Hand-over after the visit to the garden-centre chain

The customer wants one-handed pruning shears under their own label, for home gardeners who cut roses, shrubs and soft shoots. Their present line crushes stems, and buyers bring it back. They forecast 100,000 pairs a year.

What they ask for:

- A clean cut on living green stems. Most are about 7 mm thick, and a firm 7 mm stem should need no more than 180 N from the hand. The shears should also get through green stems up to 18 mm.
- They open by themselves after each cut. Closing them empty should take no more than 30 N.
- A strong user squeezes with 250 N. Nothing may stay bent.
- They lock shut for carrying. Squeezing to free the lock should take no more than 50 N, and the lock must not flop about during work.
- Closed and locked, they go into the pocket of the chain's garden apron, which takes 225 mm in length and 65 mm in width.
- No more than 220 g, because people work with them for an hour at a time.
- They live in rain, sap and soil, and are held in wet hands and gloves.
- The owner can take the cutting parts apart for cleaning with ordinary household tools, and sharpen them on a common whetstone.

Price: the chain's shelf price leaves us 7 euros a pair ex works, packed.

Our shop and suppliers are those of any hand-tool firm: forging, machining, moulding, pressing, casting, heat treatment, grinding, plating, painting and assembly, with catalogue suppliers for fasteners, springs and seals. Tooling can be spread over the first two years.

---

Positions are in mm from the pivot, with the jaws closed.

**What the hand and the stem ask**

1. **Design load: 300 N on the grips**, a fifth above the strong user's 250 N. The palm works about 100 mm from the pivot and an ordinary stem lies about 25 mm out. The stem then sees 300 × 100/25 = 1,200 N and the pivot 300 + 1,200 = 1,500 N.

2. **A plain lever of about 4:1.** I take 640 N at the edge for a firm 7 mm stem, so the hand gives 640 × 25/100 = 160 N. An 18 mm stem is another matter. Even if force grows only with diameter, it needs 640 × 18/7 = 1,650 N, and at 40 mm from the pivot that is 660 N of hand. A geared linkage of twice the ratio still needs 330 N, and doubles the handle travel. I keep the plain lever for now. Firm thick stems would need several bites, which stays open until the chain has answered.

**Cutting without crushing**

3. **A blade passing a hook, not a blade landing on an anvil.** An anvil squashes the stem under the edge, which is the customer's complaint. The hook's 34.5 mm hollow cradles the stem, and the blade's convex 50 mm edge enters gradually.

4. **Jaws open 40°.** An 18 mm stem then seats 40 mm from the pivot. At 35° it seats 45 mm out, with less leverage. At 30° it does not fit between the two curves at all.

5. **Blade: 4 mm O1 tool steel at 54 HRC**, which still takes a whetstone. The edge is 23° for 1.4 mm, then 12.5° up to full thickness. Only the outer face is bevelled. The inner face is ground 0.08 mm hollow, so that it bears at the heel and where the edges cross. The weakest section is the tang at its lower screw, 8 × 4 mm less a 4 mm hole. Of the 25 N m at the mouth of its slot about 13.5 N m is left there: 13,500/37 = 360 MPa, far below the hardened steel's yield.

6. **Hook: 4 mm C45, hardened**, with a 60° shearing edge.

7. **Both are blanked from strip**, then drilled and tapped while soft, hardened, ground and hard chromed. The edges are ground last through 0.3 mm of stock, so no chrome bead or sheared rim remains on them.

**A pivot that stays tight and still comes apart**

8. **A bolt, not a rivet**, since the owner must dismantle it. The blade turns on an 8.95 mm shoulder. A 6.43 mm square neck sits in a 6.6 mm square hole in the hook, so the turning blade cannot unwind the nut. The neck carries 1,500 N over about 40 mm², or 38 MPa in shear.

9. **The nut sets the pressure on the edges.** The shoulder is 3.7 mm long and the blade 4 mm thick, so the head clamps the blade. A disc spring drawn to 0.05 mm from flat gives about 150 N and takes up wear.

**Light handles around steel tangs**

10. **Separate aluminium handles, not blade and handle forged in one.** The same handle shapes in steel would weigh 2.9 times as much and break the 220 g limit. Glass-filled nylon is lighter, but I estimate 110 MPa at the walls of the hook's pocket at 250 N, which leaves damp nylon no margin. A380 yields at about 160 MPa.

11. **Pressure die casting with no machining.** The 7 euros rule out forged and milled handles. The shape must then have a flat parting, draft, and pockets that slides can core from the inner side to keep the walls even. The left casting needs one slide, the right one two.

12. **Tangs fit with 0.15 mm of play.** The hook's pocket is turned 0.7° and the blade's slot 0.6°, so the walls that carry the cut touch. Two M4 screws draw each tang onto its seat.

13. **Rubber only where the hand bears.** TPE is moulded over a rib on each painted casting. A bead along the rib keys it from end to end.

**Opening, stopping and locking**

14. **A double volute spring between the handles.** It telescopes from 60 mm free to 17 mm, which keeps the closed tool narrow. At 1.1 N/mm it pushes (60 − 17) × 1.1 = 47 N, 36.3 mm from the pivot: 17 N at the hand, plus an estimated 3 to 5 N of friction. Fully open it is 41 mm long and still compressed, so it stays on its pegs.

15. **One soft stop and one hard stop.** A 7 mm TPU bumper, 25.4 mm from the pivot, ends the cut. At 300 N it carries about 1,100 N and the handles close about 2° further. The edge would pass the hook's back at 2.8°. A pad on the right handle meets the hook's back to end the opening.

16. **The latch spans the butts of the handles.** A catch at the pivot would sit in sap and work on a short lever. The flat arm of PA6-GF30 turns on a rivet in a fork of the left handle and hooks over the right handle's toe. Its finger leans over the toe, so the spring holds it in. An O-ring brakes it. A groove in the toe lets the arm pass when the locked tool is squeezed.

**Made here**

- Hook and blade: blanked, hardened, ground, chromed.
- Handles: die-cast, tumbled, painted.
- Grips: moulded over the handles.
- Pivot bolt: cold headed from 23MnB4, thread rolled, hardened, shoulder ground to 8.94 mm, then zinc plated 0.005 mm thick, which brings it to 8.95 mm.
- Latch and bumper: injection moulded.

**Bought**

- Four zinc-plated M4 × 8 pan-head screws with locking patch, M6 lock nut and washer, disc spring, volute spring, 3 × 1.5 O-ring.
- A semi-tubular rivet, whose end rolls over with little force and so does not bend the fork.

**Putting a pair together**

1. Mould the grips onto the painted handles.
2. Lay the hook in the left handle and drive its screws from the front.
3. Put the O-ring in the latch, slide both into the fork and set the rivet.
4. Push the blade into the right handle, drive its screws from behind and press in the bumper.
5. Grease the pivot, join the halves and pass the bolt through.
6. Add disc spring, washer and nut. Tighten until the disc is flat, then ease off about 20°.
7. Open the handles and let the squeezed spring onto its pegs.
8. Cut a twig, close and latch.

**Against the customer's list**

- 7 mm stem within 180 N: about 175 N with the spring and friction, to be tested. Should the stem take more than about 660 N at the edge, this is missed and the edge must be made finer.
- 18 mm stem: the jaws take it. Cutting a firm one in a single squeeze is missed by my sum (660 N). Soft shoots are to be tested. A ratchet would spread the cut over several squeezes, but adds parts, weight and cost. Question to the chain, to be answered before release: is it wanted for firm 18 mm stems, or is that size meant for soft shoots only?
- Clean cut: to be tested.
- Opens by itself: to be tested. Fully open, the spring still gives 21 N × 31 mm = 650 N mm against an estimated 310 to 470 N mm of pivot friction, which dirt would raise.
- 30 N to close: met by calculation, 20 to 22 N at the closed end, where it is highest.
- 250 N with nothing left bent: in the castings an estimated 110 MPa at worst against 160, to be tested. A sharp corner of the hook's pocket may bed in locally. Its stress has still to be worked out, and the corner eased if it yields.
- Lock freed within 50 N: about 35 to 40 N, to be tested. It depends on how closely the bumper meets the left handle when the tool is locked. Only 0.1 mm less room there adds up to 170 × 25.4/100 = 43 N and breaks the limit, so this fit needs a tolerance, or the bumper a softer tip, before release.
- Lock stays put in work: to be tested. Oil on the O-ring would weaken its hold.
- Pocket 225 × 65 mm: met, 201 × 55 mm.
- 220 g: met, 190 g.
- Rain, sap and soil: to be tested. The ground edges are bare and the pivot is unsealed, so they need oil. The bolt and screws are zinc plated, at slightly more cost than blackening, which protects only while it is oiled. The plated shoulder has still to be tried in the blade's bore, where the turning blade may wear the zinc away.
- Wet hands and gloves: to be tested. The TPE grips are smooth and need a texture if they slip.
- Dismantling and sharpening: met, with a 10 mm spanner, a No. 2 cross driver and a stone on the outer bevel.
- 7 euros: not costed. Parts, assembly, packing and tooling over 200,000 pairs must be added up before release. Unmachined castings, blanked steel and catalogue parts serve it.

Two more points stay open. At 40° the grips stand about 105 mm apart over their outsides where the palm works, which is wide for small hands. The chain must be asked which hands to fit; opening to 35° would narrow the span. The bumper is small and takes little of the blow when a stem snaps through, so a larger one has to be tried.

design.py (build123d, millimetres) builds the pieces and their assembly, and ends with product, the parts list, where each made piece names the folder of its shop programs. Its other words: bodies: what moves as one, the first standing still; joins: how the copies of a body hold; joints: a tree, each at 0 in the pose drawn; after: joints that move first; holds_by: the pair that keeps a setting, or hand, or load; flexible: thin and springy; stops: copies that meet at the end of a range; springs: their two ends; order: each copy with the way it comes from, and how far; show: about six seconds of the product at work; stands: false if it is held, hung or bolted down; set: formed after fitting; bends: pressed aside as the other moves; in_place: wound, tied or threaded where it sits; yearly: how many are made in a year; spec: the ratings, loads, sizes and flows of such a product.

FILE: design.py
"""Bypass pruner, closed and latched. The pieces lie flat: origin on the pivot, y to the tips, z to the front, z = 0 the shear plane."""
from functools import cache
from math import cos, radians, sin, tan

from build123d import *


# Blade and hook. An outline is a list of corners (x, y, radius), anticlockwise.
STEEL_T = 4
PIVOT_D, BORE_CHAMFER = 9, 0.3
KEY_AF, KEY_R = 6.6, 0.8  # broached square hole of the hook
EDGE_AT, EDGE_R, HEEL_ANGLE, TIP_ANGLE = (-28.2, 26.3), 50, -28, 42
EDGE_BEVEL, EDGE_WIDTH, BROAD_BEVEL = 23, 1.4, 12.5
EDGE_STOCK = 0.3  # the bevels cut through so much of each blank's rim, so that both edges are wholly ground
CAMBER_FROM, CAMBER_TO, CAMBER = -13, 59, 0.08  # the blade's inner face is hollow from heel to tip: drawn down at the pivot, it springs the tip 0.25 against the hook
SPINE = [(1.5, 33, 150), (-15.6, -7, 13)]
BLADE_TANG = [(6.3, -18.8, 4), (10, -32, 20), (10.6, -43.5, 2.5), (16.6, -43.5, 2.5), (17.5, -13.5, 3)]
NOTCH = (11.5, -3, 9)
CHAMFER_DEPTH, CHAMFER_ANGLE = 1, 30
CHAMFER_PATHS = [[(9, 62, 0), SPINE[0], (-15.2, -6, 14), (-3, -19, 0)], [(19, -13.5, 0), NOTCH, (17, 4.5, 0)]]
BACK_AT, BACK_R, BACK_ANGLES = (-26.3, 27), 50, (-41, 41.5)
HOLLOW_AT, HOLLOW_R, HOLLOW_ANGLES = (-18, 35), 34.5, (41, -41)
HOLLOW_BEVEL = 60
HOOK_LAND = [(5, 9, 3), (-2, 12.5, 8), (-12, 5.5, 6)]
HOOK_TANG = [(-16, -11.5, 2), (-15, -14.5, 2), (-22.2, -38.4, 4), (-12.6, -41.5, 4), (-5, -18.6, 3)]
TANG_PLAY, POCKET_DRAFT = 0.15, 1.5
HOOK_SEATING, BLADE_SEATING = ((-13.5, -28), 0.7), ((13, -31), -0.6)  # pocket and slot are turned so that the walls which carry the cut touch
HOOK_SCREWS = [(-11.4, -21), (-15.9, -35.2)]
BLADE_SCREWS = [(11.3, -18.3), (13, -28.5)]
SCREW_D, SCREW_L, SCREW_HEAD_D, SCREW_HEAD_H = 4, 8, 8, 3.1  # ISO 7045 M4 x 8
SCREW_SEAT, SCREW_HOLE_D, COUNTERBORE_D = 4, 4.5, 8.4

# Handles and grips. Their corners (x, y, radius, dx, dy) move by dx, dy from the parting to the flat face.
HANDLE_HALF, GRIP_HALF = 7, 6
EDGE_ROUND = [(0, 0), (0.3, 0.07), (0.58, 0.18), (0.8, 0.37), (0.94, 0.67), (1, 1)]  # shares of height and of the move
DRAFT = 3
LEFT_HANDLE = [
    (-2.9, -16.6, 1.2, -1, -0.5), (-17.5, -11.4, 1.5, 1.3, -1.3), (-26.4, -39.1, 0.8, 2.2, -0.2), (-14.8, -45.3, 16, 1, 0.5),
    (-15.2, -88, 220, 1, 0), (-7.6, -124.5, 5, 1, 0), (-11, -129, 0.8, 2.2, -0.6), (-6.9, -140.2, 1.6, 2.8, 1.6), (-3.6, -140.2, 2, 1, 1.6),
    (6.5, -136.2, 5, -0.8, 0.6), (6.3, -127.5, 5, -0.8, -0.5), (-1.2, -124, 4, -1.8, -0.3), (-5.1, -69, 170, -2, 0), (-1, -43, 20, -1.4, 0)]  # a land on the butt takes the gate
RIGHT_HANDLE = [
    (0.5, -15.4, 1.2, 1, -0.8), (1.9, -42.5, 15, 1.3, 0), (9, -68, 100, 3.2, 0), (10.1, -108, 70, 3, 0.5),
    (20, -135, 1, 1, 1.5), (24.6, -133.3, 1, -1.2, 0.5), (20.9, -122.2, 0.6, -1.3, -0.5), (19, -121.6, 1, -0.8, -0.8),
    (15.7, -111, 30, -0.9, 0), (19.9, -67, 200, -1, 0), (18.5, -42, 3, -1, 0.5), (21, -40.2, 0.6, -1.8, 0.1),
    (19.5, -27, 12, -2, 0), (24.4, -19, 1.5, -1.7, 0.4), (24.4, -17, 1.2, -1.7, -0.4), (17.8, -9.7, 2, -0.4, -1)]  # a land on the spur takes the gate
LEFT_GRIP = [
    (-26.1, -38.6, 0.5, 2.6, -0.6), (-27.2, -43, 3, 3.8, 0.3), (-19.7, -52, 12, 4, 1), (-22.8, -88, 140, 5.5, 0),
    (-11.4, -128.9, 0.5, 2.6, 0.4), (-5.5, -126, 0.5, -0.2, 0.2), (-11, -88, 20, -0.2, 0), (-12, -43, 5, -0.2, -0.2)]
RIGHT_GRIP = [
    (21.8, -40, 0.6, -2, -0.5), (16.5, -40.5, 0.5, 0.2, -0.2), (17, -67, 20, 0.2, 0), (14.3, -110, 20, 0.2, 0),
    (18, -122.3, 0.5, 0.2, 0.2), (21.8, -122.5, 0.8, -2, 0.4), (19.6, -111, 35, -2.8, 0), (24.3, -65, 180, -3.4, 0)]
RIB = [(0, 0.4), (2.6, 0.47)]  # the rib under a grip: height, and share of the grip's move
RIB_GROOVE = [(1.8, 0.9), (3, 0.84)]  # along both its faces: it leaves a bead that keys the rubber from end to end
CORE_REACH = 45  # length of a slide's fingers
LEFT_CORES = [(-12, -62, 34, 7.5), (-10.5, -92, 18, 7.5), (-7, -112, 15, 7.5), (-6.5, -132, 7, 2)]  # floor x, y, length, height
RIGHT_CORES = [(15.3, -72, 49, 7.5)]
POCKET_LIP, SLOT_LIP = (0, -15.3, 1), (-2, -15, 1)
SLOT_ROOF, ROOF_ANGLE = 4.2, 2  # leaves 0.6 over the tips of the blade's screws
STOP_AT, STOP_ANGLE, STOP_L, STOP_H = (11.2, -11), 18, 7, 5  # pad that ends the opening against the hook's back
EJECTOR_MARKS, MARK_D, MARK_DEPTH = [(11.3, -24), (15, -92)], 3, 0.2

# Spring and bumper
SPRING_Y, SPRING_SEAT, SPRING_D, SPRING_STRIP, SPRING_TURNS = -36.3, 8.5, 10.4, 0.4, 6
SPRING_BAND, SPRING_FREE, SPRING_SOLID, SPRING_RATE = 8, 60, 14, 1.1  # 17 long latched, 41 open
SEAT_FLOOR_D, SEAT_MOUTH_D, SEAT_DEPTH = 9, 13, 5.5  # flared, as the open spring leans 20 degrees in each seat
PEG_ROOT_D, PEG_TIP_D, PEG_L = 4.6, 2.2, 3  # short and conical, so that the spring rocks freely on it
SWELL_R, SWELL_X, SWELL_MOUTH = 8.4, 4.2, 2.3
BUMPER_AT, BUMPER_D, BUMPER_H = (1.5, -25.4), 7, 3.6  # it alone ends the cut, at about 1700 N/mm
STEM_D, STEM_L, BARB_D, BARBS, STEM_HOLE_D = 3.3, 3.4, 4.1, 2, 3.8

# Pivot bolt
HEAD_D, HEAD_H, HEAD_RIM = 14, 2.8, 1.8
PIVOT_PLAY, KEY_PLAY = 0.05, 0.17  # in the blade's bore and in the hook's square
SHOULDER_L, NECK_D, NECK_L, LEAD_IN = 3.7, 8, 4, 0.3  # the shoulder is shorter than the blade, so the nut sets the pressure on the edges
BOLT_L, THREAD_D = 18, 6  # M6
DISC_BORE, DISC_D, DISC_T, DISC_FREE, DISC_SET = 6.2, 12.5, 0.35, 0.8, 0.4  # DIN 2093 C, drawn nearly flat by the nut
WASHER_BORE, WASHER_D, WASHER_T = 6.4, 12, 1.6  # ISO 7089 M6

# Latch, about its rivet
RIVET_AT, RIVET_D, RIVET_HOLE_D = (1.4, -131.1), 2.5, 2.6
RIVET_HEAD_D, RIVET_HEAD_H = 4.5, 0.8
RIVET_L, RIVET_BORE, ROLL_D = 12, 1.75, 3.8  # semi-tubular: its end is rolled over with too little force to bend the fork
LATCH_T, LATCH_HOLE_D = 3, 2.7
FORK_W, FORK_DEPTH, FORK_TOP, FORK_BOTTOM = 3.4, 4.6, 7.8, -9.5  # width at the rivet, floor behind it
RING_BORE, RING_CORD, RECESS_D, RECESS_DEPTH = 3, 1.5, 6.4, 0.75
LATCH = [  # its finger leans over the toe, so the spring holds it in; its heel stops on the fork's floor
    (-FORK_DEPTH, 4.8, 0.8), (-FORK_DEPTH, 2.8, 2), (-4, -3.8, 3.9), (12, -5.5, 30), (23.5, -10.8, 2.5), (27.8, -4.8, 7), (25.3, 0.5, 3),
    (23.2, 1.7, 0.6), (22.2, 0.8, 0.6), (23.4, -2.8, 0.8), (18.7, -3.9, 1.5), (11.5, 2.7, 10), (4, 3.5, 10)]
TOE_GROOVE, TOE_GROOVE_W = [(15, 4.9), (24.4, -3.6)], 6.4  # in a squeeze the latch's back passes along this floor in the toe, untouched
DISH_R, DISH_FLOOR_R, CHEEK = 7, 4.5, 5.25

OPENING, LATCH_SWING = 40, 86
RELEASE, SQUEEZE = 0.5, 2  # past the latched pose, into the bumper: 35 N on the grips frees the latch, 280 N goes all the way
PIVOT_HEIGHT = 141.3


def polar(centre, radius, angle):
    return centre[0] + radius * cos(radians(angle)), centre[1] + radius * sin(radians(angle))


def path(corners):
    """An open run of lines with rounded corners."""
    with BuildLine() as run:
        FilletPolyline([c[:2] for c in corners], radius=[c[2] for c in corners[1:-1]])
    return run.wire()


def outline(corners, share=0):
    """A face with rounded corners, each moved by that share of its dx, dy."""
    with BuildLine() as rim:
        FilletPolyline([Vector(c[:2]) + Vector(c[3:] or (0, 0)) * share for c in corners], radius=[c[2] for c in corners], close=True)
    return Face(rim.wire())


def rounded_slab(corners, levels):
    """A body on both sides of z = 0, lofted through the levels (z, share)."""
    with BuildPart() as slab:
        loft([outline(corners, share).moved(Pos(Z=z)) for z, share in levels])
        mirror(about=Plane.XY)
    return slab.part


def edge_round(half):
    return [(half * height, share) for height, share in EDGE_ROUND]


@cache
def blade_outline():
    rim = EDGE_R + EDGE_STOCK
    tip, heel = polar(EDGE_AT, rim, TIP_ANGLE), polar(EDGE_AT, rim, HEEL_ANGLE)
    with BuildSketch() as blank:
        with BuildLine():
            add(path([tip, *SPINE, *BLADE_TANG, NOTCH, heel]))
            CenterArc(EDGE_AT, rim, HEEL_ANGLE, TIP_ANGLE - HEEL_ANGLE)
        make_face()
        fillet(blank.vertices().sort_by(Axis.Y)[-1], 0.8)
    return blank.face()


@cache
def hook_outline():
    root, tip = (polar(BACK_AT, BACK_R, a) for a in BACK_ANGLES)
    nose, throat = (polar(HOLLOW_AT, HOLLOW_R - EDGE_STOCK, a) for a in HOLLOW_ANGLES)
    with BuildSketch() as blank:
        with BuildLine():
            add(path([throat, *HOOK_LAND, *HOOK_TANG, root]))
            RadiusArc(root, tip, -BACK_R)
            Line(tip, nose)
            RadiusArc(nose, throat, HOLLOW_R - EDGE_STOCK)
        make_face()
        fillet(blank.vertices().sort_by(Axis.Y)[-2:], 1.2)
    return blank.face()


def radial_plane(centre, angle):
    """Upright through centre, its x along the radius at that angle."""
    return Plane(centre, x_dir=polar((0, 0), 1, angle), z_dir=polar((0, 0), 1, angle - 90))


def camber_arc():
    """Height of the blade's inner face over y."""
    return Edge.make_three_point_arc((CAMBER_FROM, 0), ((CAMBER_FROM + CAMBER_TO) / 2, CAMBER), (CAMBER_TO, 0))


def make_blade():
    shoulder = EDGE_WIDTH * tan(radians(EDGE_BEVEL))
    top = STEEL_T + 0.5
    with BuildPart() as blade:
        extrude(blade_outline(), STEEL_T, dir=(0, 0, 1))
        with BuildSketch(Plane.YZ):  # camber, as it is before the nut is tightened
            with BuildLine():
                Polyline(camber_arc() @ 0, (CAMBER_FROM, -1), (CAMBER_TO, -1), camber_arc() @ 1)
                add(camber_arc())
            make_face()
        extrude(amount=EDGE_R, both=True, mode=Mode.SUBTRACT)
        with BuildSketch(radial_plane(EDGE_AT, HEEL_ANGLE)):  # edge bevel and broad bevel
            Polygon((EDGE_R + 1, -tan(radians(EDGE_BEVEL))), (EDGE_R + 1, top),
                    (EDGE_R - EDGE_WIDTH - (top - shoulder) / tan(radians(BROAD_BEVEL)), top), (EDGE_R - EDGE_WIDTH, shoulder), align=None)
        revolve(axis=Axis(EDGE_AT, (0, 0, 1)), revolution_arc=90, mode=Mode.SUBTRACT)
        for run in map(path, CHAMFER_PATHS):  # chamfers of spine and notch
            with BuildSketch(Plane(run @ 0 + (0, 0, STEEL_T - CHAMFER_DEPTH), x_dir=Vector(0, 0, 1).cross(run % 0), z_dir=run % 0)):
                slope = tan(radians(CHAMFER_ANGLE))
                Polygon((-2, -2 * slope), (3, 3 * slope), (-2, 3 * slope), align=None)
            sweep(path=run, mode=Mode.SUBTRACT)
        with Locations((0, 0, STEEL_T)):
            CounterSinkHole(PIVOT_D / 2, PIVOT_D / 2 + BORE_CHAMFER, counter_sink_angle=90)
        with Locations(BLADE_SCREWS):
            Hole(SCREW_D / 2)
    return blade.part


def make_hook():
    with BuildPart() as hook:
        extrude(hook_outline(), STEEL_T, dir=(0, 0, -1))
        with BuildSketch(radial_plane(HOLLOW_AT, HOLLOW_ANGLES[1])):  # bevel of the shearing edge
            Polygon((HOLLOW_R - 1, 0), (HOLLOW_R - 1, -STEEL_T), (HOLLOW_R + STEEL_T / tan(radians(HOLLOW_BEVEL)), -STEEL_T), (HOLLOW_R, 0), align=None)
        revolve(axis=Axis(HOLLOW_AT, (0, 0, 1)), revolution_arc=90, mode=Mode.SUBTRACT)
        with BuildSketch():
            RectangleRounded(KEY_AF, KEY_AF, KEY_R)
        extrude(amount=-STEEL_T, mode=Mode.SUBTRACT)
        with Locations(HOOK_SCREWS):
            Hole(SCREW_D / 2)
    return hook.part


def spring_peg(side):
    """side: -1 left, 1 right."""
    with BuildPart() as peg:
        with Locations(Pos(side * SPRING_SEAT, SPRING_Y) * Rot(Y=-side * 90)):
            Cone(PEG_ROOT_D / 2, PEG_TIP_D / 2, PEG_L, align=(Align.CENTER, Align.CENTER, Align.MIN))
    return peg.part


def handle_body(corners, grip, side):
    """What both castings share: the beaded rib for the grip, the arm and the swelling over the spring."""
    with BuildPart() as body:
        add(rounded_slab(grip, RIB))
        add(rounded_slab(grip, RIB_GROOVE), mode=Mode.SUBTRACT)
        add(rounded_slab(corners, edge_round(HANDLE_HALF)))
        with BuildSketch(Plane.XZ.offset(-SPRING_Y)) as swelling:
            with Locations((side * SWELL_X, 0)):
                Circle(SWELL_R)
            Polygon(*[(side * x, z) for x, z in [(SWELL_MOUTH, 0), (20, 0), (20, 10), (SWELL_MOUTH + 0.7, 10)][::side]], align=None, mode=Mode.INTERSECT)
            fillet(swelling.vertices().sort_by(Axis.Y)[-1], 0.8)
        revolve(axis=Axis((0, SPRING_Y, 0), (1, 0, 0)))
    return body.part


def seated(corners, centre, angle):
    return outline(corners).rotate(Axis(centre, (0, 0, 1)), angle)


def screw_pins(places, side):
    """Cored counterbores and holes for the tang screws, from the front (1) or the back (-1) to z = 0."""
    slope = tan(radians(DRAFT))
    with BuildPart() as pins:
        for x, y in places:
            with BuildSketch(Plane((x, y), x_dir=(1, 0, 0), z_dir=(0, -side, 0))):
                Polygon((0, 0), (SCREW_HOLE_D / 2, 0), (SCREW_HOLE_D / 2 + SCREW_SEAT * slope, SCREW_SEAT), (COUNTERBORE_D / 2, SCREW_SEAT),
                        (COUNTERBORE_D / 2 + (SWELL_R - SCREW_SEAT) * slope, SWELL_R), (0, SWELL_R), align=None)
            revolve(axis=Axis((x, y), (0, 0, 1)))
    return pins.part


def core_finger(x, y, length, height, side):
    """A drafted pocket in a handle's inner side, its floor at x, y."""
    grow = CORE_REACH * tan(radians(DRAFT))
    with BuildPart() as finger:
        with BuildSketch(Plane((x - side * CORE_REACH, y), x_dir=(0, 1, 0), z_dir=(1, 0, 0))):
            RectangleRounded(length + 2 * grow, height + 2 * grow, 0.35 * height + grow)
        extrude(amount=side * CORE_REACH, taper=DRAFT)
        fillet(finger.faces().sort_by(Axis.X)[-1 if side > 0 else 0].edges(), 0.25 * height)
    return finger.part


def inner_cores(cores, side):
    """The spring's flared seat, and the pockets that keep the walls of the arm even."""
    floor, mouth = SEAT_FLOOR_D / 2, SEAT_MOUTH_D / 2
    with BuildPart() as fingers:
        with BuildSketch(Plane((side * SPRING_SEAT, SPRING_Y), x_dir=(-side, 0, 0), z_dir=(0, 0, 1))):
            add(outline([(0, 0, 0), (CORE_REACH, 0, 0), (CORE_REACH, mouth + (CORE_REACH - SEAT_DEPTH) * tan(radians(DRAFT)), 0), (SEAT_DEPTH, mouth, 0), (0, floor, 1)]))
        revolve(axis=Axis((0, SPRING_Y, 0), (1, 0, 0)))
        add(spring_peg(side), mode=Mode.SUBTRACT)
        add([core_finger(*core, side) for core in cores])
    return fingers.part


def slit(floor, width, side):
    """A drafted slot in a handle's inner side. Its floor joins two points, given from the rivet, where it has that width."""
    top, bottom = (Vector(RIVET_AT) + point for point in floor)
    with BuildPart() as slot:
        with BuildSketch():
            Polygon(*[top, bottom, bottom + polar((0, 0), -side * CORE_REACH, side * DRAFT), top + polar((0, 0), -side * CORE_REACH, -side * DRAFT)][::-side], align=None)
        extrude(amount=width)
        split(bisect_by=Plane(Pos(*RIVET_AT, width / 2) * Rot(Y=side * POCKET_DRAFT)), keep=Keep.BOTTOM)
        mirror(about=Plane.XY)
    return slot.part


def fork():
    return slit([(-FORK_DEPTH, FORK_TOP), (-FORK_DEPTH, FORK_BOTTOM)], FORK_W, -1)


def toe_groove():
    return slit(TOE_GROOVE, TOE_GROOVE_W, 1)


@cache
def left_body():
    """The left casting as the two die halves form it."""
    with BuildPart() as body:
        add(handle_body(LEFT_HANDLE, LEFT_GRIP, -1))
        with BuildSketch():  # open pocket for the hook's tang
            add(seated([(-12, 0, 1), *HOOK_TANG, POCKET_LIP], *HOOK_SEATING))
            offset(amount=TANG_PLAY)
        extrude(amount=-SWELL_R - 1, taper=-POCKET_DRAFT, mode=Mode.SUBTRACT)
        add(screw_pins(HOOK_SCREWS, 1), mode=Mode.SUBTRACT)
        for turn in (0, 180):  # dished cheeks, and the cored hole for the rivet
            with Locations(Pos(RIVET_AT) * Rot(X=turn)):
                Cone(RIVET_HOLE_D / 2, RIVET_HOLE_D / 2 + CHEEK * tan(radians(POCKET_DRAFT)), CHEEK, align=(Align.CENTER, Align.CENTER, Align.MIN), mode=Mode.SUBTRACT)
            with Locations(Pos(RIVET_AT) * Rot(X=turn) * Pos(Z=CHEEK)):
                Cone(DISH_FLOOR_R, 2 * DISH_R - DISH_FLOOR_R, 2 * (HANDLE_HALF - CHEEK), align=(Align.CENTER, Align.CENTER, Align.MIN), mode=Mode.SUBTRACT)
    return body.part


@cache
def right_body():
    """The right casting as the two die halves form it."""
    with BuildPart() as body:
        add(handle_body(RIGHT_HANDLE, RIGHT_GRIP, 1))
        with BuildSketch():  # the stop's face has the curve of the hook's back at full opening
            with Locations(STOP_AT):
                RectangleRounded(STOP_L, 4, 1, rotation=STOP_ANGLE)
            with Locations(Rot(Z=-OPENING) * Pos(BACK_AT)):
                Circle(BACK_R, mode=Mode.SUBTRACT)
        extrude(amount=-STOP_H, taper=POCKET_DRAFT + 1)
        add(screw_pins(BLADE_SCREWS, -1), mode=Mode.SUBTRACT)
        with Locations([(x, y, HANDLE_HALF) for x, y in EJECTOR_MARKS]):
            Cone(MARK_D / 2 - MARK_DEPTH, MARK_D / 2 + MARK_DEPTH, 2 * MARK_DEPTH, mode=Mode.SUBTRACT)
    return body.part


def tang_slot():
    """The slot for the blade's tang: it seats on z = 0, and its roof has the draft."""
    mouth = [(*polar(BLADE_TANG[-1], CORE_REACH, 90 - DRAFT), 1), (*polar(SLOT_LIP, CORE_REACH, 90 + DRAFT), 1), SLOT_LIP]
    with BuildPart() as slot:
        with BuildSketch():
            add(seated([*mouth, *BLADE_TANG[:-1], (*BLADE_TANG[-1][:2], 30)], *BLADE_SEATING))
            offset(amount=TANG_PLAY)
        extrude(amount=2 * STEEL_T)
        split(bisect_by=Plane(Pos(*BLADE_TANG[2][:2], SLOT_ROOF) * Rot(X=ROOF_ANGLE)), keep=Keep.BOTTOM)
    return slot.part


def bumper_seat():
    """Spot face and blind hole for the bumper."""
    hole, spot, slope = STEM_HOLE_D / 2, BUMPER_D / 2 + 0.3, tan(radians(DRAFT))
    depth = STEM_L + 0.8
    with BuildPart() as seat:
        with BuildSketch(Plane(BUMPER_AT)):
            Polygon((depth, 0), (depth, hole - depth * slope), (0, hole), (0, spot), (-CORE_REACH, spot + CORE_REACH * slope), (-CORE_REACH, 0), align=None)
        revolve(axis=Axis(BUMPER_AT, (1, 0, 0)))
    return seat.part


def make_left_handle():
    with BuildPart() as handle:
        add(left_body())
        add([inner_cores(LEFT_CORES, -1), fork()], mode=Mode.SUBTRACT)
    return handle.part


def make_right_handle():
    with BuildPart() as handle:
        add(right_body())
        add([inner_cores(RIGHT_CORES, 1), bumper_seat(), tang_slot(), toe_groove()], mode=Mode.SUBTRACT)
    return handle.part


def grip(corners, handle, side):
    with BuildPart() as rubber:
        add(rounded_slab(corners, edge_round(GRIP_HALF)))
        add(handle_body(handle, corners, side), mode=Mode.SUBTRACT)
    return rubber.part


def make_left_grip():
    return grip(LEFT_GRIP, LEFT_HANDLE, -1)


def make_right_grip():
    return grip(RIGHT_GRIP, RIGHT_HANDLE, 1)

def make_pivot_bolt():
    """z = 0 under the head."""
    with BuildPart() as bolt:
        with BuildSketch(Plane.XZ) as head:
            with BuildLine():
                Polyline((0, HEAD_H), (0, 0), (HEAD_D / 2, 0), (HEAD_D / 2, HEAD_RIM))
                TangentArc((0, HEAD_H), (HEAD_D / 2, HEAD_RIM), tangent=(1, 0))
            make_face()
            fillet(head.vertices().group_by(Axis.X)[-1].sort_by(Axis.Y)[-1], 1.2)
        revolve()
        for diameter, length, lead in [(PIVOT_D - PIVOT_PLAY, SHOULDER_L, LEAD_IN), (NECK_D, SHOULDER_L + NECK_L, LEAD_IN), (THREAD_D, BOLT_L, 2 * LEAD_IN)]:
            Cylinder(diameter / 2, length, align=(Align.CENTER, Align.CENTER, Align.MAX))
            chamfer(bolt.faces().sort_by(Axis.Z)[0].edges(), lead)
        with BuildSketch(Plane.XY.offset(-SHOULDER_L)):  # four flats make the neck square
            Circle(PIVOT_D)
            Rectangle(KEY_AF - KEY_PLAY, KEY_AF - KEY_PLAY, mode=Mode.SUBTRACT)
        extrude(amount=-NECK_L, mode=Mode.SUBTRACT)
    return bolt.part


def make_latch():
    with BuildPart() as latch:
        extrude(outline(LATCH), LATCH_T / 2, both=True)
        fillet(latch.edges().filter_by(Plane.XY), 0.4)
        with Locations(Pos(Z=-LATCH_T / 2) * Rot(X=180)):
            CounterBoreHole(LATCH_HOLE_D / 2, RECESS_D / 2, RECESS_DEPTH)
    return latch.part


def make_bumper():
    """Along x, the barbed stem from x = 0."""
    pitch = STEM_L / (BARBS + 0.5)
    barbs = [corner for k in range(BARBS) for corner in [((k + 0.5) * pitch, STEM_D / 2, 0), ((k + 0.5) * pitch, BARB_D / 2, 0), ((k + 0.7) * pitch, BARB_D / 2, 0)]]
    with BuildPart() as bumper:
        with BuildSketch():
            add(outline([(-BUMPER_H, 0, 0), (-BUMPER_H, BUMPER_D / 2, 0.8), (0, BUMPER_D / 2, 0), (0, STEM_D / 2, 0), *barbs, (STEM_L, STEM_D / 2, 0), (STEM_L, 0, 0)]))
        revolve(axis=Axis.X)
    return bumper.part


def make_spring():
    """Double volute, telescoped to its fitted length, along z from 0."""
    step = (2 * SPRING_SEAT - SPRING_BAND) / (SPRING_TURNS - 1)
    with BuildPart() as spring:
        with Locations((0, 0, SPRING_SEAT)):
            for turn in range(SPRING_TURNS):
                Cylinder(SPRING_D / 2 - turn * SPRING_STRIP, SPRING_BAND + turn * step)
        Hole(SPRING_D / 2 - SPRING_TURNS * SPRING_STRIP)
    return spring.part


def make_screw():
    with BuildPart() as screw:
        with BuildSketch(Plane.XZ):
            with BuildLine():
                Polyline((0, SCREW_HEAD_H), (0, -SCREW_L), (SCREW_D / 2, -SCREW_L), (SCREW_D / 2, 0), (SCREW_HEAD_D / 2, 0), (SCREW_HEAD_D / 2, 1.8))
                TangentArc((0, SCREW_HEAD_H), (SCREW_HEAD_D / 2, 1.8), tangent=(1, 0))
            make_face()
        revolve()
        for plane in (Plane.XZ, Plane.YZ):  # cross recess No. 2
            with BuildSketch(plane):
                Polygon((-0.7, 0.8), (0.7, 0.8), (2.4, SCREW_HEAD_H), (-2.4, SCREW_HEAD_H), align=None)
            extrude(amount=0.5, both=True, mode=Mode.SUBTRACT)
    return screw.part


def make_nut():
    """ISO 7040 M6."""
    with BuildPart() as nut:
        with BuildSketch():
            RegularPolygon(5, 6, major_radius=False)
        extrude(amount=5.2)
        with BuildSketch():
            Circle(4.7)
        extrude(amount=7)
        fillet(nut.edges().sort_by(Axis.Z)[-1], 0.7)
        Hole(THREAD_D / 2)
    return nut.part


def make_washer():
    with BuildPart() as washer:
        with BuildSketch():
            Circle(WASHER_D / 2)
            Circle(WASHER_BORE / 2, mode=Mode.SUBTRACT)
        extrude(amount=WASHER_T)
    return washer.part


def make_disc_spring():
    """As set, its outer edge on z = 0."""
    with BuildPart() as disc:
        with BuildSketch(Plane.XZ):
            Polygon((DISC_D / 2, 0), (DISC_D / 2, DISC_T), (DISC_BORE / 2, DISC_SET), (DISC_BORE / 2, DISC_SET - DISC_T), align=None)
        revolve()
    return disc.part


def make_friction_ring():
    with BuildPart() as ring:
        Torus((RING_BORE + RING_CORD) / 2, RING_CORD / 2)
    return ring.part


def make_rivet():
    """As set, from z = 0 down through both cheeks."""
    end, wall = -2 * CHEEK, (RIVET_D - RIVET_BORE) / 2
    with BuildPart() as rivet:
        with BuildSketch(Plane.XZ):
            with BuildLine():
                head = TangentArc((0, RIVET_HEAD_H), (RIVET_HEAD_D / 2, 0.2), tangent=(1, 0))
                Polyline(head @ 1, (RIVET_HEAD_D / 2, 0), (RIVET_D / 2, 0), (RIVET_D / 2, end), (ROLL_D / 2, end), (ROLL_D / 2, end - wall),
                         (RIVET_BORE / 2, end - wall), (RIVET_BORE / 2, end), (0, end + 0.5), head @ 0)
            make_face()
        revolve()
    return rivet.part


POSE = Pos(Z=PIVOT_HEIGHT) * Rot(X=90)
BEHIND = Rot(X=180)
LATCH_Z = (FORK_W - LATCH_T) / 2 - FORK_DEPTH * tan(radians(POCKET_DRAFT))  # against the front cheek
RING_Z = (LATCH_Z - LATCH_T / 2 + RECESS_DEPTH - FORK_W / 2) / 2

if __name__ == "__main__":
    screw = make_screw()
    assembly = Compound(children=[
        POSE * make_hook(),  # Hook-1
        POSE * make_blade(),  # Blade-1
        POSE * make_left_handle(),  # Left handle-1
        POSE * make_right_handle(),  # Right handle-1
        POSE * make_left_grip(),  # Left grip-1
        POSE * make_right_grip(),  # Right grip-1
        *[POSE * Pos(x, y, SCREW_SEAT) * screw for x, y in HOOK_SCREWS],  # Tang screw
        *[POSE * Pos(x, y, -SCREW_SEAT) * BEHIND * screw for x, y in BLADE_SCREWS],  # Tang screw
        POSE * Pos(Z=STEEL_T) * make_pivot_bolt(),  # Pivot bolt-1
        POSE * Pos(Z=-STEEL_T) * BEHIND * make_disc_spring(),  # Disc spring-1
        POSE * Pos(Z=-STEEL_T - DISC_SET) * BEHIND * make_washer(),  # Washer-1
        POSE * Pos(Z=-STEEL_T - DISC_SET - WASHER_T) * BEHIND * make_nut(),  # Lock nut-1
        POSE * Pos(-SPRING_SEAT, SPRING_Y) * Rot(Y=90) * make_spring(),  # Spring-1
        POSE * Pos(BUMPER_AT) * make_bumper(),  # Bumper-1
        POSE * Pos(*RIVET_AT, LATCH_Z) * make_latch(),  # Latch-1
        POSE * Pos(*RIVET_AT, RING_Z) * make_friction_ring(),  # Friction ring-1
        POSE * Pos(*RIVET_AT, CHEEK) * make_rivet(),  # Rivet-1
    ])


def placed(x, y):
    return [x, 0, PIVOT_HEIGHT + y]


FRONT, BACK, UP, LEFT = [0, -1, 0], [0, 1, 0], [0, 0, 1], [-1, 0, 0]
product = {
    "name": "Bypass pruner",
    "yearly": 100000,
    "pieces": {
        "Hook": {"folder": "hook", "material": "steel C45", "finish": "#77777d steel"},  # hard chromed, as the blade is
        "Blade": {"folder": "blade", "material": "tool steel O1", "finish": "#85838b steel"},
        "Left handle": {"folder": "left_handle", "material": "aluminium A380", "finish": "#b9b7bd paint"},
        "Right handle": {"folder": "right_handle", "material": "aluminium A380", "finish": "#b9b7bd paint"},
        "Left grip": {"folder": "left_grip", "material": "TPE", "finish": "#4a4950 plastic"},
        "Right grip": {"folder": "right_grip", "material": "TPE", "finish": "#4a4950 plastic"},
        "Pivot bolt": {"folder": "pivot_bolt", "material": "bolt steel 23MnB4", "finish": "zinc steel"},
        "Latch": {"folder": "latch", "material": "PA6-GF30", "finish": "#45444b plastic"},
        "Bumper": {"folder": "bumper", "material": "TPU", "finish": "black rubber"},  # 55 Shore D, 130 MPa
        "Tang screw": {"bought": f"ISO7045 M{SCREW_D}x{SCREW_L}", "finish": "zinc steel"},  # bought with a thread-locking patch, which the name leaves out
        "Washer": {"bought": "ISO7089 M6"},
        "Lock nut": {"bought": "ISO7040 M6"},
        "Disc spring": {"bought": f"disc spring DIN 2093 C, {DISC_D} x {DISC_BORE} x {DISC_T}, {DISC_FREE} high free, 151 N", "material": "stainless spring steel 301", "finish": "stainless steel", "grams": 0.25, "flexible": True},
        "Friction ring": {"bought": f"ORING {RING_BORE}x{RING_CORD}", "material": "rubber NBR"},  # 90 Shore A, fitted dry
        "Rivet": {"bought": f"semi-tubular rivet {RIVET_D} x {RIVET_L}, oval head, steel, grips {2 * CHEEK}", "material": "zinc steel", "finish": "zinc steel", "grams": 0.5, "set": True},
        "Spring": {"bought": f"double volute pruner spring {SPRING_D} x {SPRING_FREE} free length, {SPRING_SOLID} solid, {SPRING_RATE} N/mm", "material": "stainless spring steel 301", "finish": "stainless steel", "grams": 5},
    },
    "bodies": {
        "hook side": ["Hook-1", "Left handle-1", "Left grip-1"],
        "blade side": ["Blade-1", "Right handle-1", "Right grip-1", "Tang screw-3", "Tang screw-4", "Bumper-1"],
        "latch": ["Latch-1"],
    },
    "joins": [
        ["Left grip-1", "Left handle-1", "overmould"],
        ["Right grip-1", "Right handle-1", "overmould"],
        ["Bumper-1", "Right handle-1", "press"],
        ["Rivet-1", "Left handle-1", "stake"],
    ],
    "joints": [
        {"name": "jaws", "type": "hinge", "on": "hook side", "moves": "blade side", "at": placed(0, 0), "axis": FRONT, "range": [-SQUEEZE, OPENING], "after": {"latch": LATCH_SWING}},
        {"name": "latch", "type": "hinge", "on": "hook side", "moves": "latch", "at": placed(*RIVET_AT), "axis": BACK, "range": [0, LATCH_SWING], "after": {"jaws": -RELEASE}, "holds_by": ["Friction ring-1", "Latch-1"]},
    ],
    "stops": [
        {"joint": "jaws", "at": -SQUEEZE, "between": ["Bumper-1", "Left handle-1"]},
        {"joint": "jaws", "at": OPENING, "between": ["Right handle-1", "Hook-1"]},
        {"joint": "latch", "at": 0, "between": ["Latch-1", "Left handle-1"]},
        {"joint": "latch", "at": LATCH_SWING, "between": ["Latch-1", "Left handle-1"]},
    ],
    "bends": [["Bumper-1", "Left handle-1"]],
    "springs": [{"copy": "Spring-1", "from": ["hook side", placed(-SPRING_SEAT, SPRING_Y)], "to": ["blade side", placed(SPRING_SEAT, SPRING_Y)]}],
    "order": [
        {"put": ["Right handle-1"]},
        {"put": ["Right grip-1"], "in_place": "poured"},  # both grips are injected onto their handles
        {"put": ["Blade-1"], "from": UP, "travel": 35},
        {"put": ["Tang screw-3", "Tang screw-4"], "from": BACK, "travel": 15},
        {"put": ["Bumper-1", "Spring-1"], "from": LEFT, "travel": 15},  # the spring really goes in last, squeezed by hand between the open handles
        {"group": "hook side", "steps": [
            {"put": ["Left handle-1"]},
            {"put": ["Left grip-1"], "in_place": "poured"},
            {"put": ["Hook-1"], "from": BACK, "travel": 15},
            {"put": ["Tang screw-1", "Tang screw-2"], "from": FRONT, "travel": 15}]},
        {"put": ["@hook side"], "from": LEFT, "travel": 50},
        {"put": ["Pivot bolt-1"], "from": FRONT, "travel": 25},
        {"put": ["Disc spring-1"], "from": BACK, "travel": 15},
        {"put": ["Washer-1"], "from": BACK, "travel": 15},
        {"put": ["Lock nut-1"], "from": BACK, "travel": 15},
        {"group": "latch", "steps": [
            {"put": ["Latch-1"]},
            {"put": ["Friction ring-1"], "from": BACK, "travel": 5}]},
        {"put": ["@latch"], "path": [[1.5, 0, 0], [0, 0, -20]]},
        {"put": ["Rivet-1"], "from": FRONT, "travel": 20},
    ],
    "show": [
        {"move": {"jaws": -RELEASE}, "seconds": 0.3},
        {"move": {"latch": LATCH_SWING}, "seconds": 0.7},
        {"move": {"jaws": OPENING}, "seconds": 1},
        {"move": {"jaws": -SQUEEZE}, "seconds": 1.1},
        {"move": {"jaws": OPENING}, "seconds": 1},
        {"move": {"jaws": -RELEASE}, "seconds": 1.1},
        {"move": {"latch": 0}, "seconds": 0.7},
        {"move": {"jaws": 0}, "seconds": 0.3},
    ],
    "stands": False,
    "spec": {
        "size": [55, 22.5, 200],
        "grams": 190,
        "work": [{"drive": "jaws", "by": "hand", "out": "jaws", "travel": OPENING + SQUEEZE, "newtons": 160 * 100}],  # 160 N on the grips, 100 from the pivot, cut a 7 mm stem
        "loads": [{"joint": "jaws", "newtons": 300}],  # a hard grip on the handles, which puts 1500 N on the pivot
    },
}
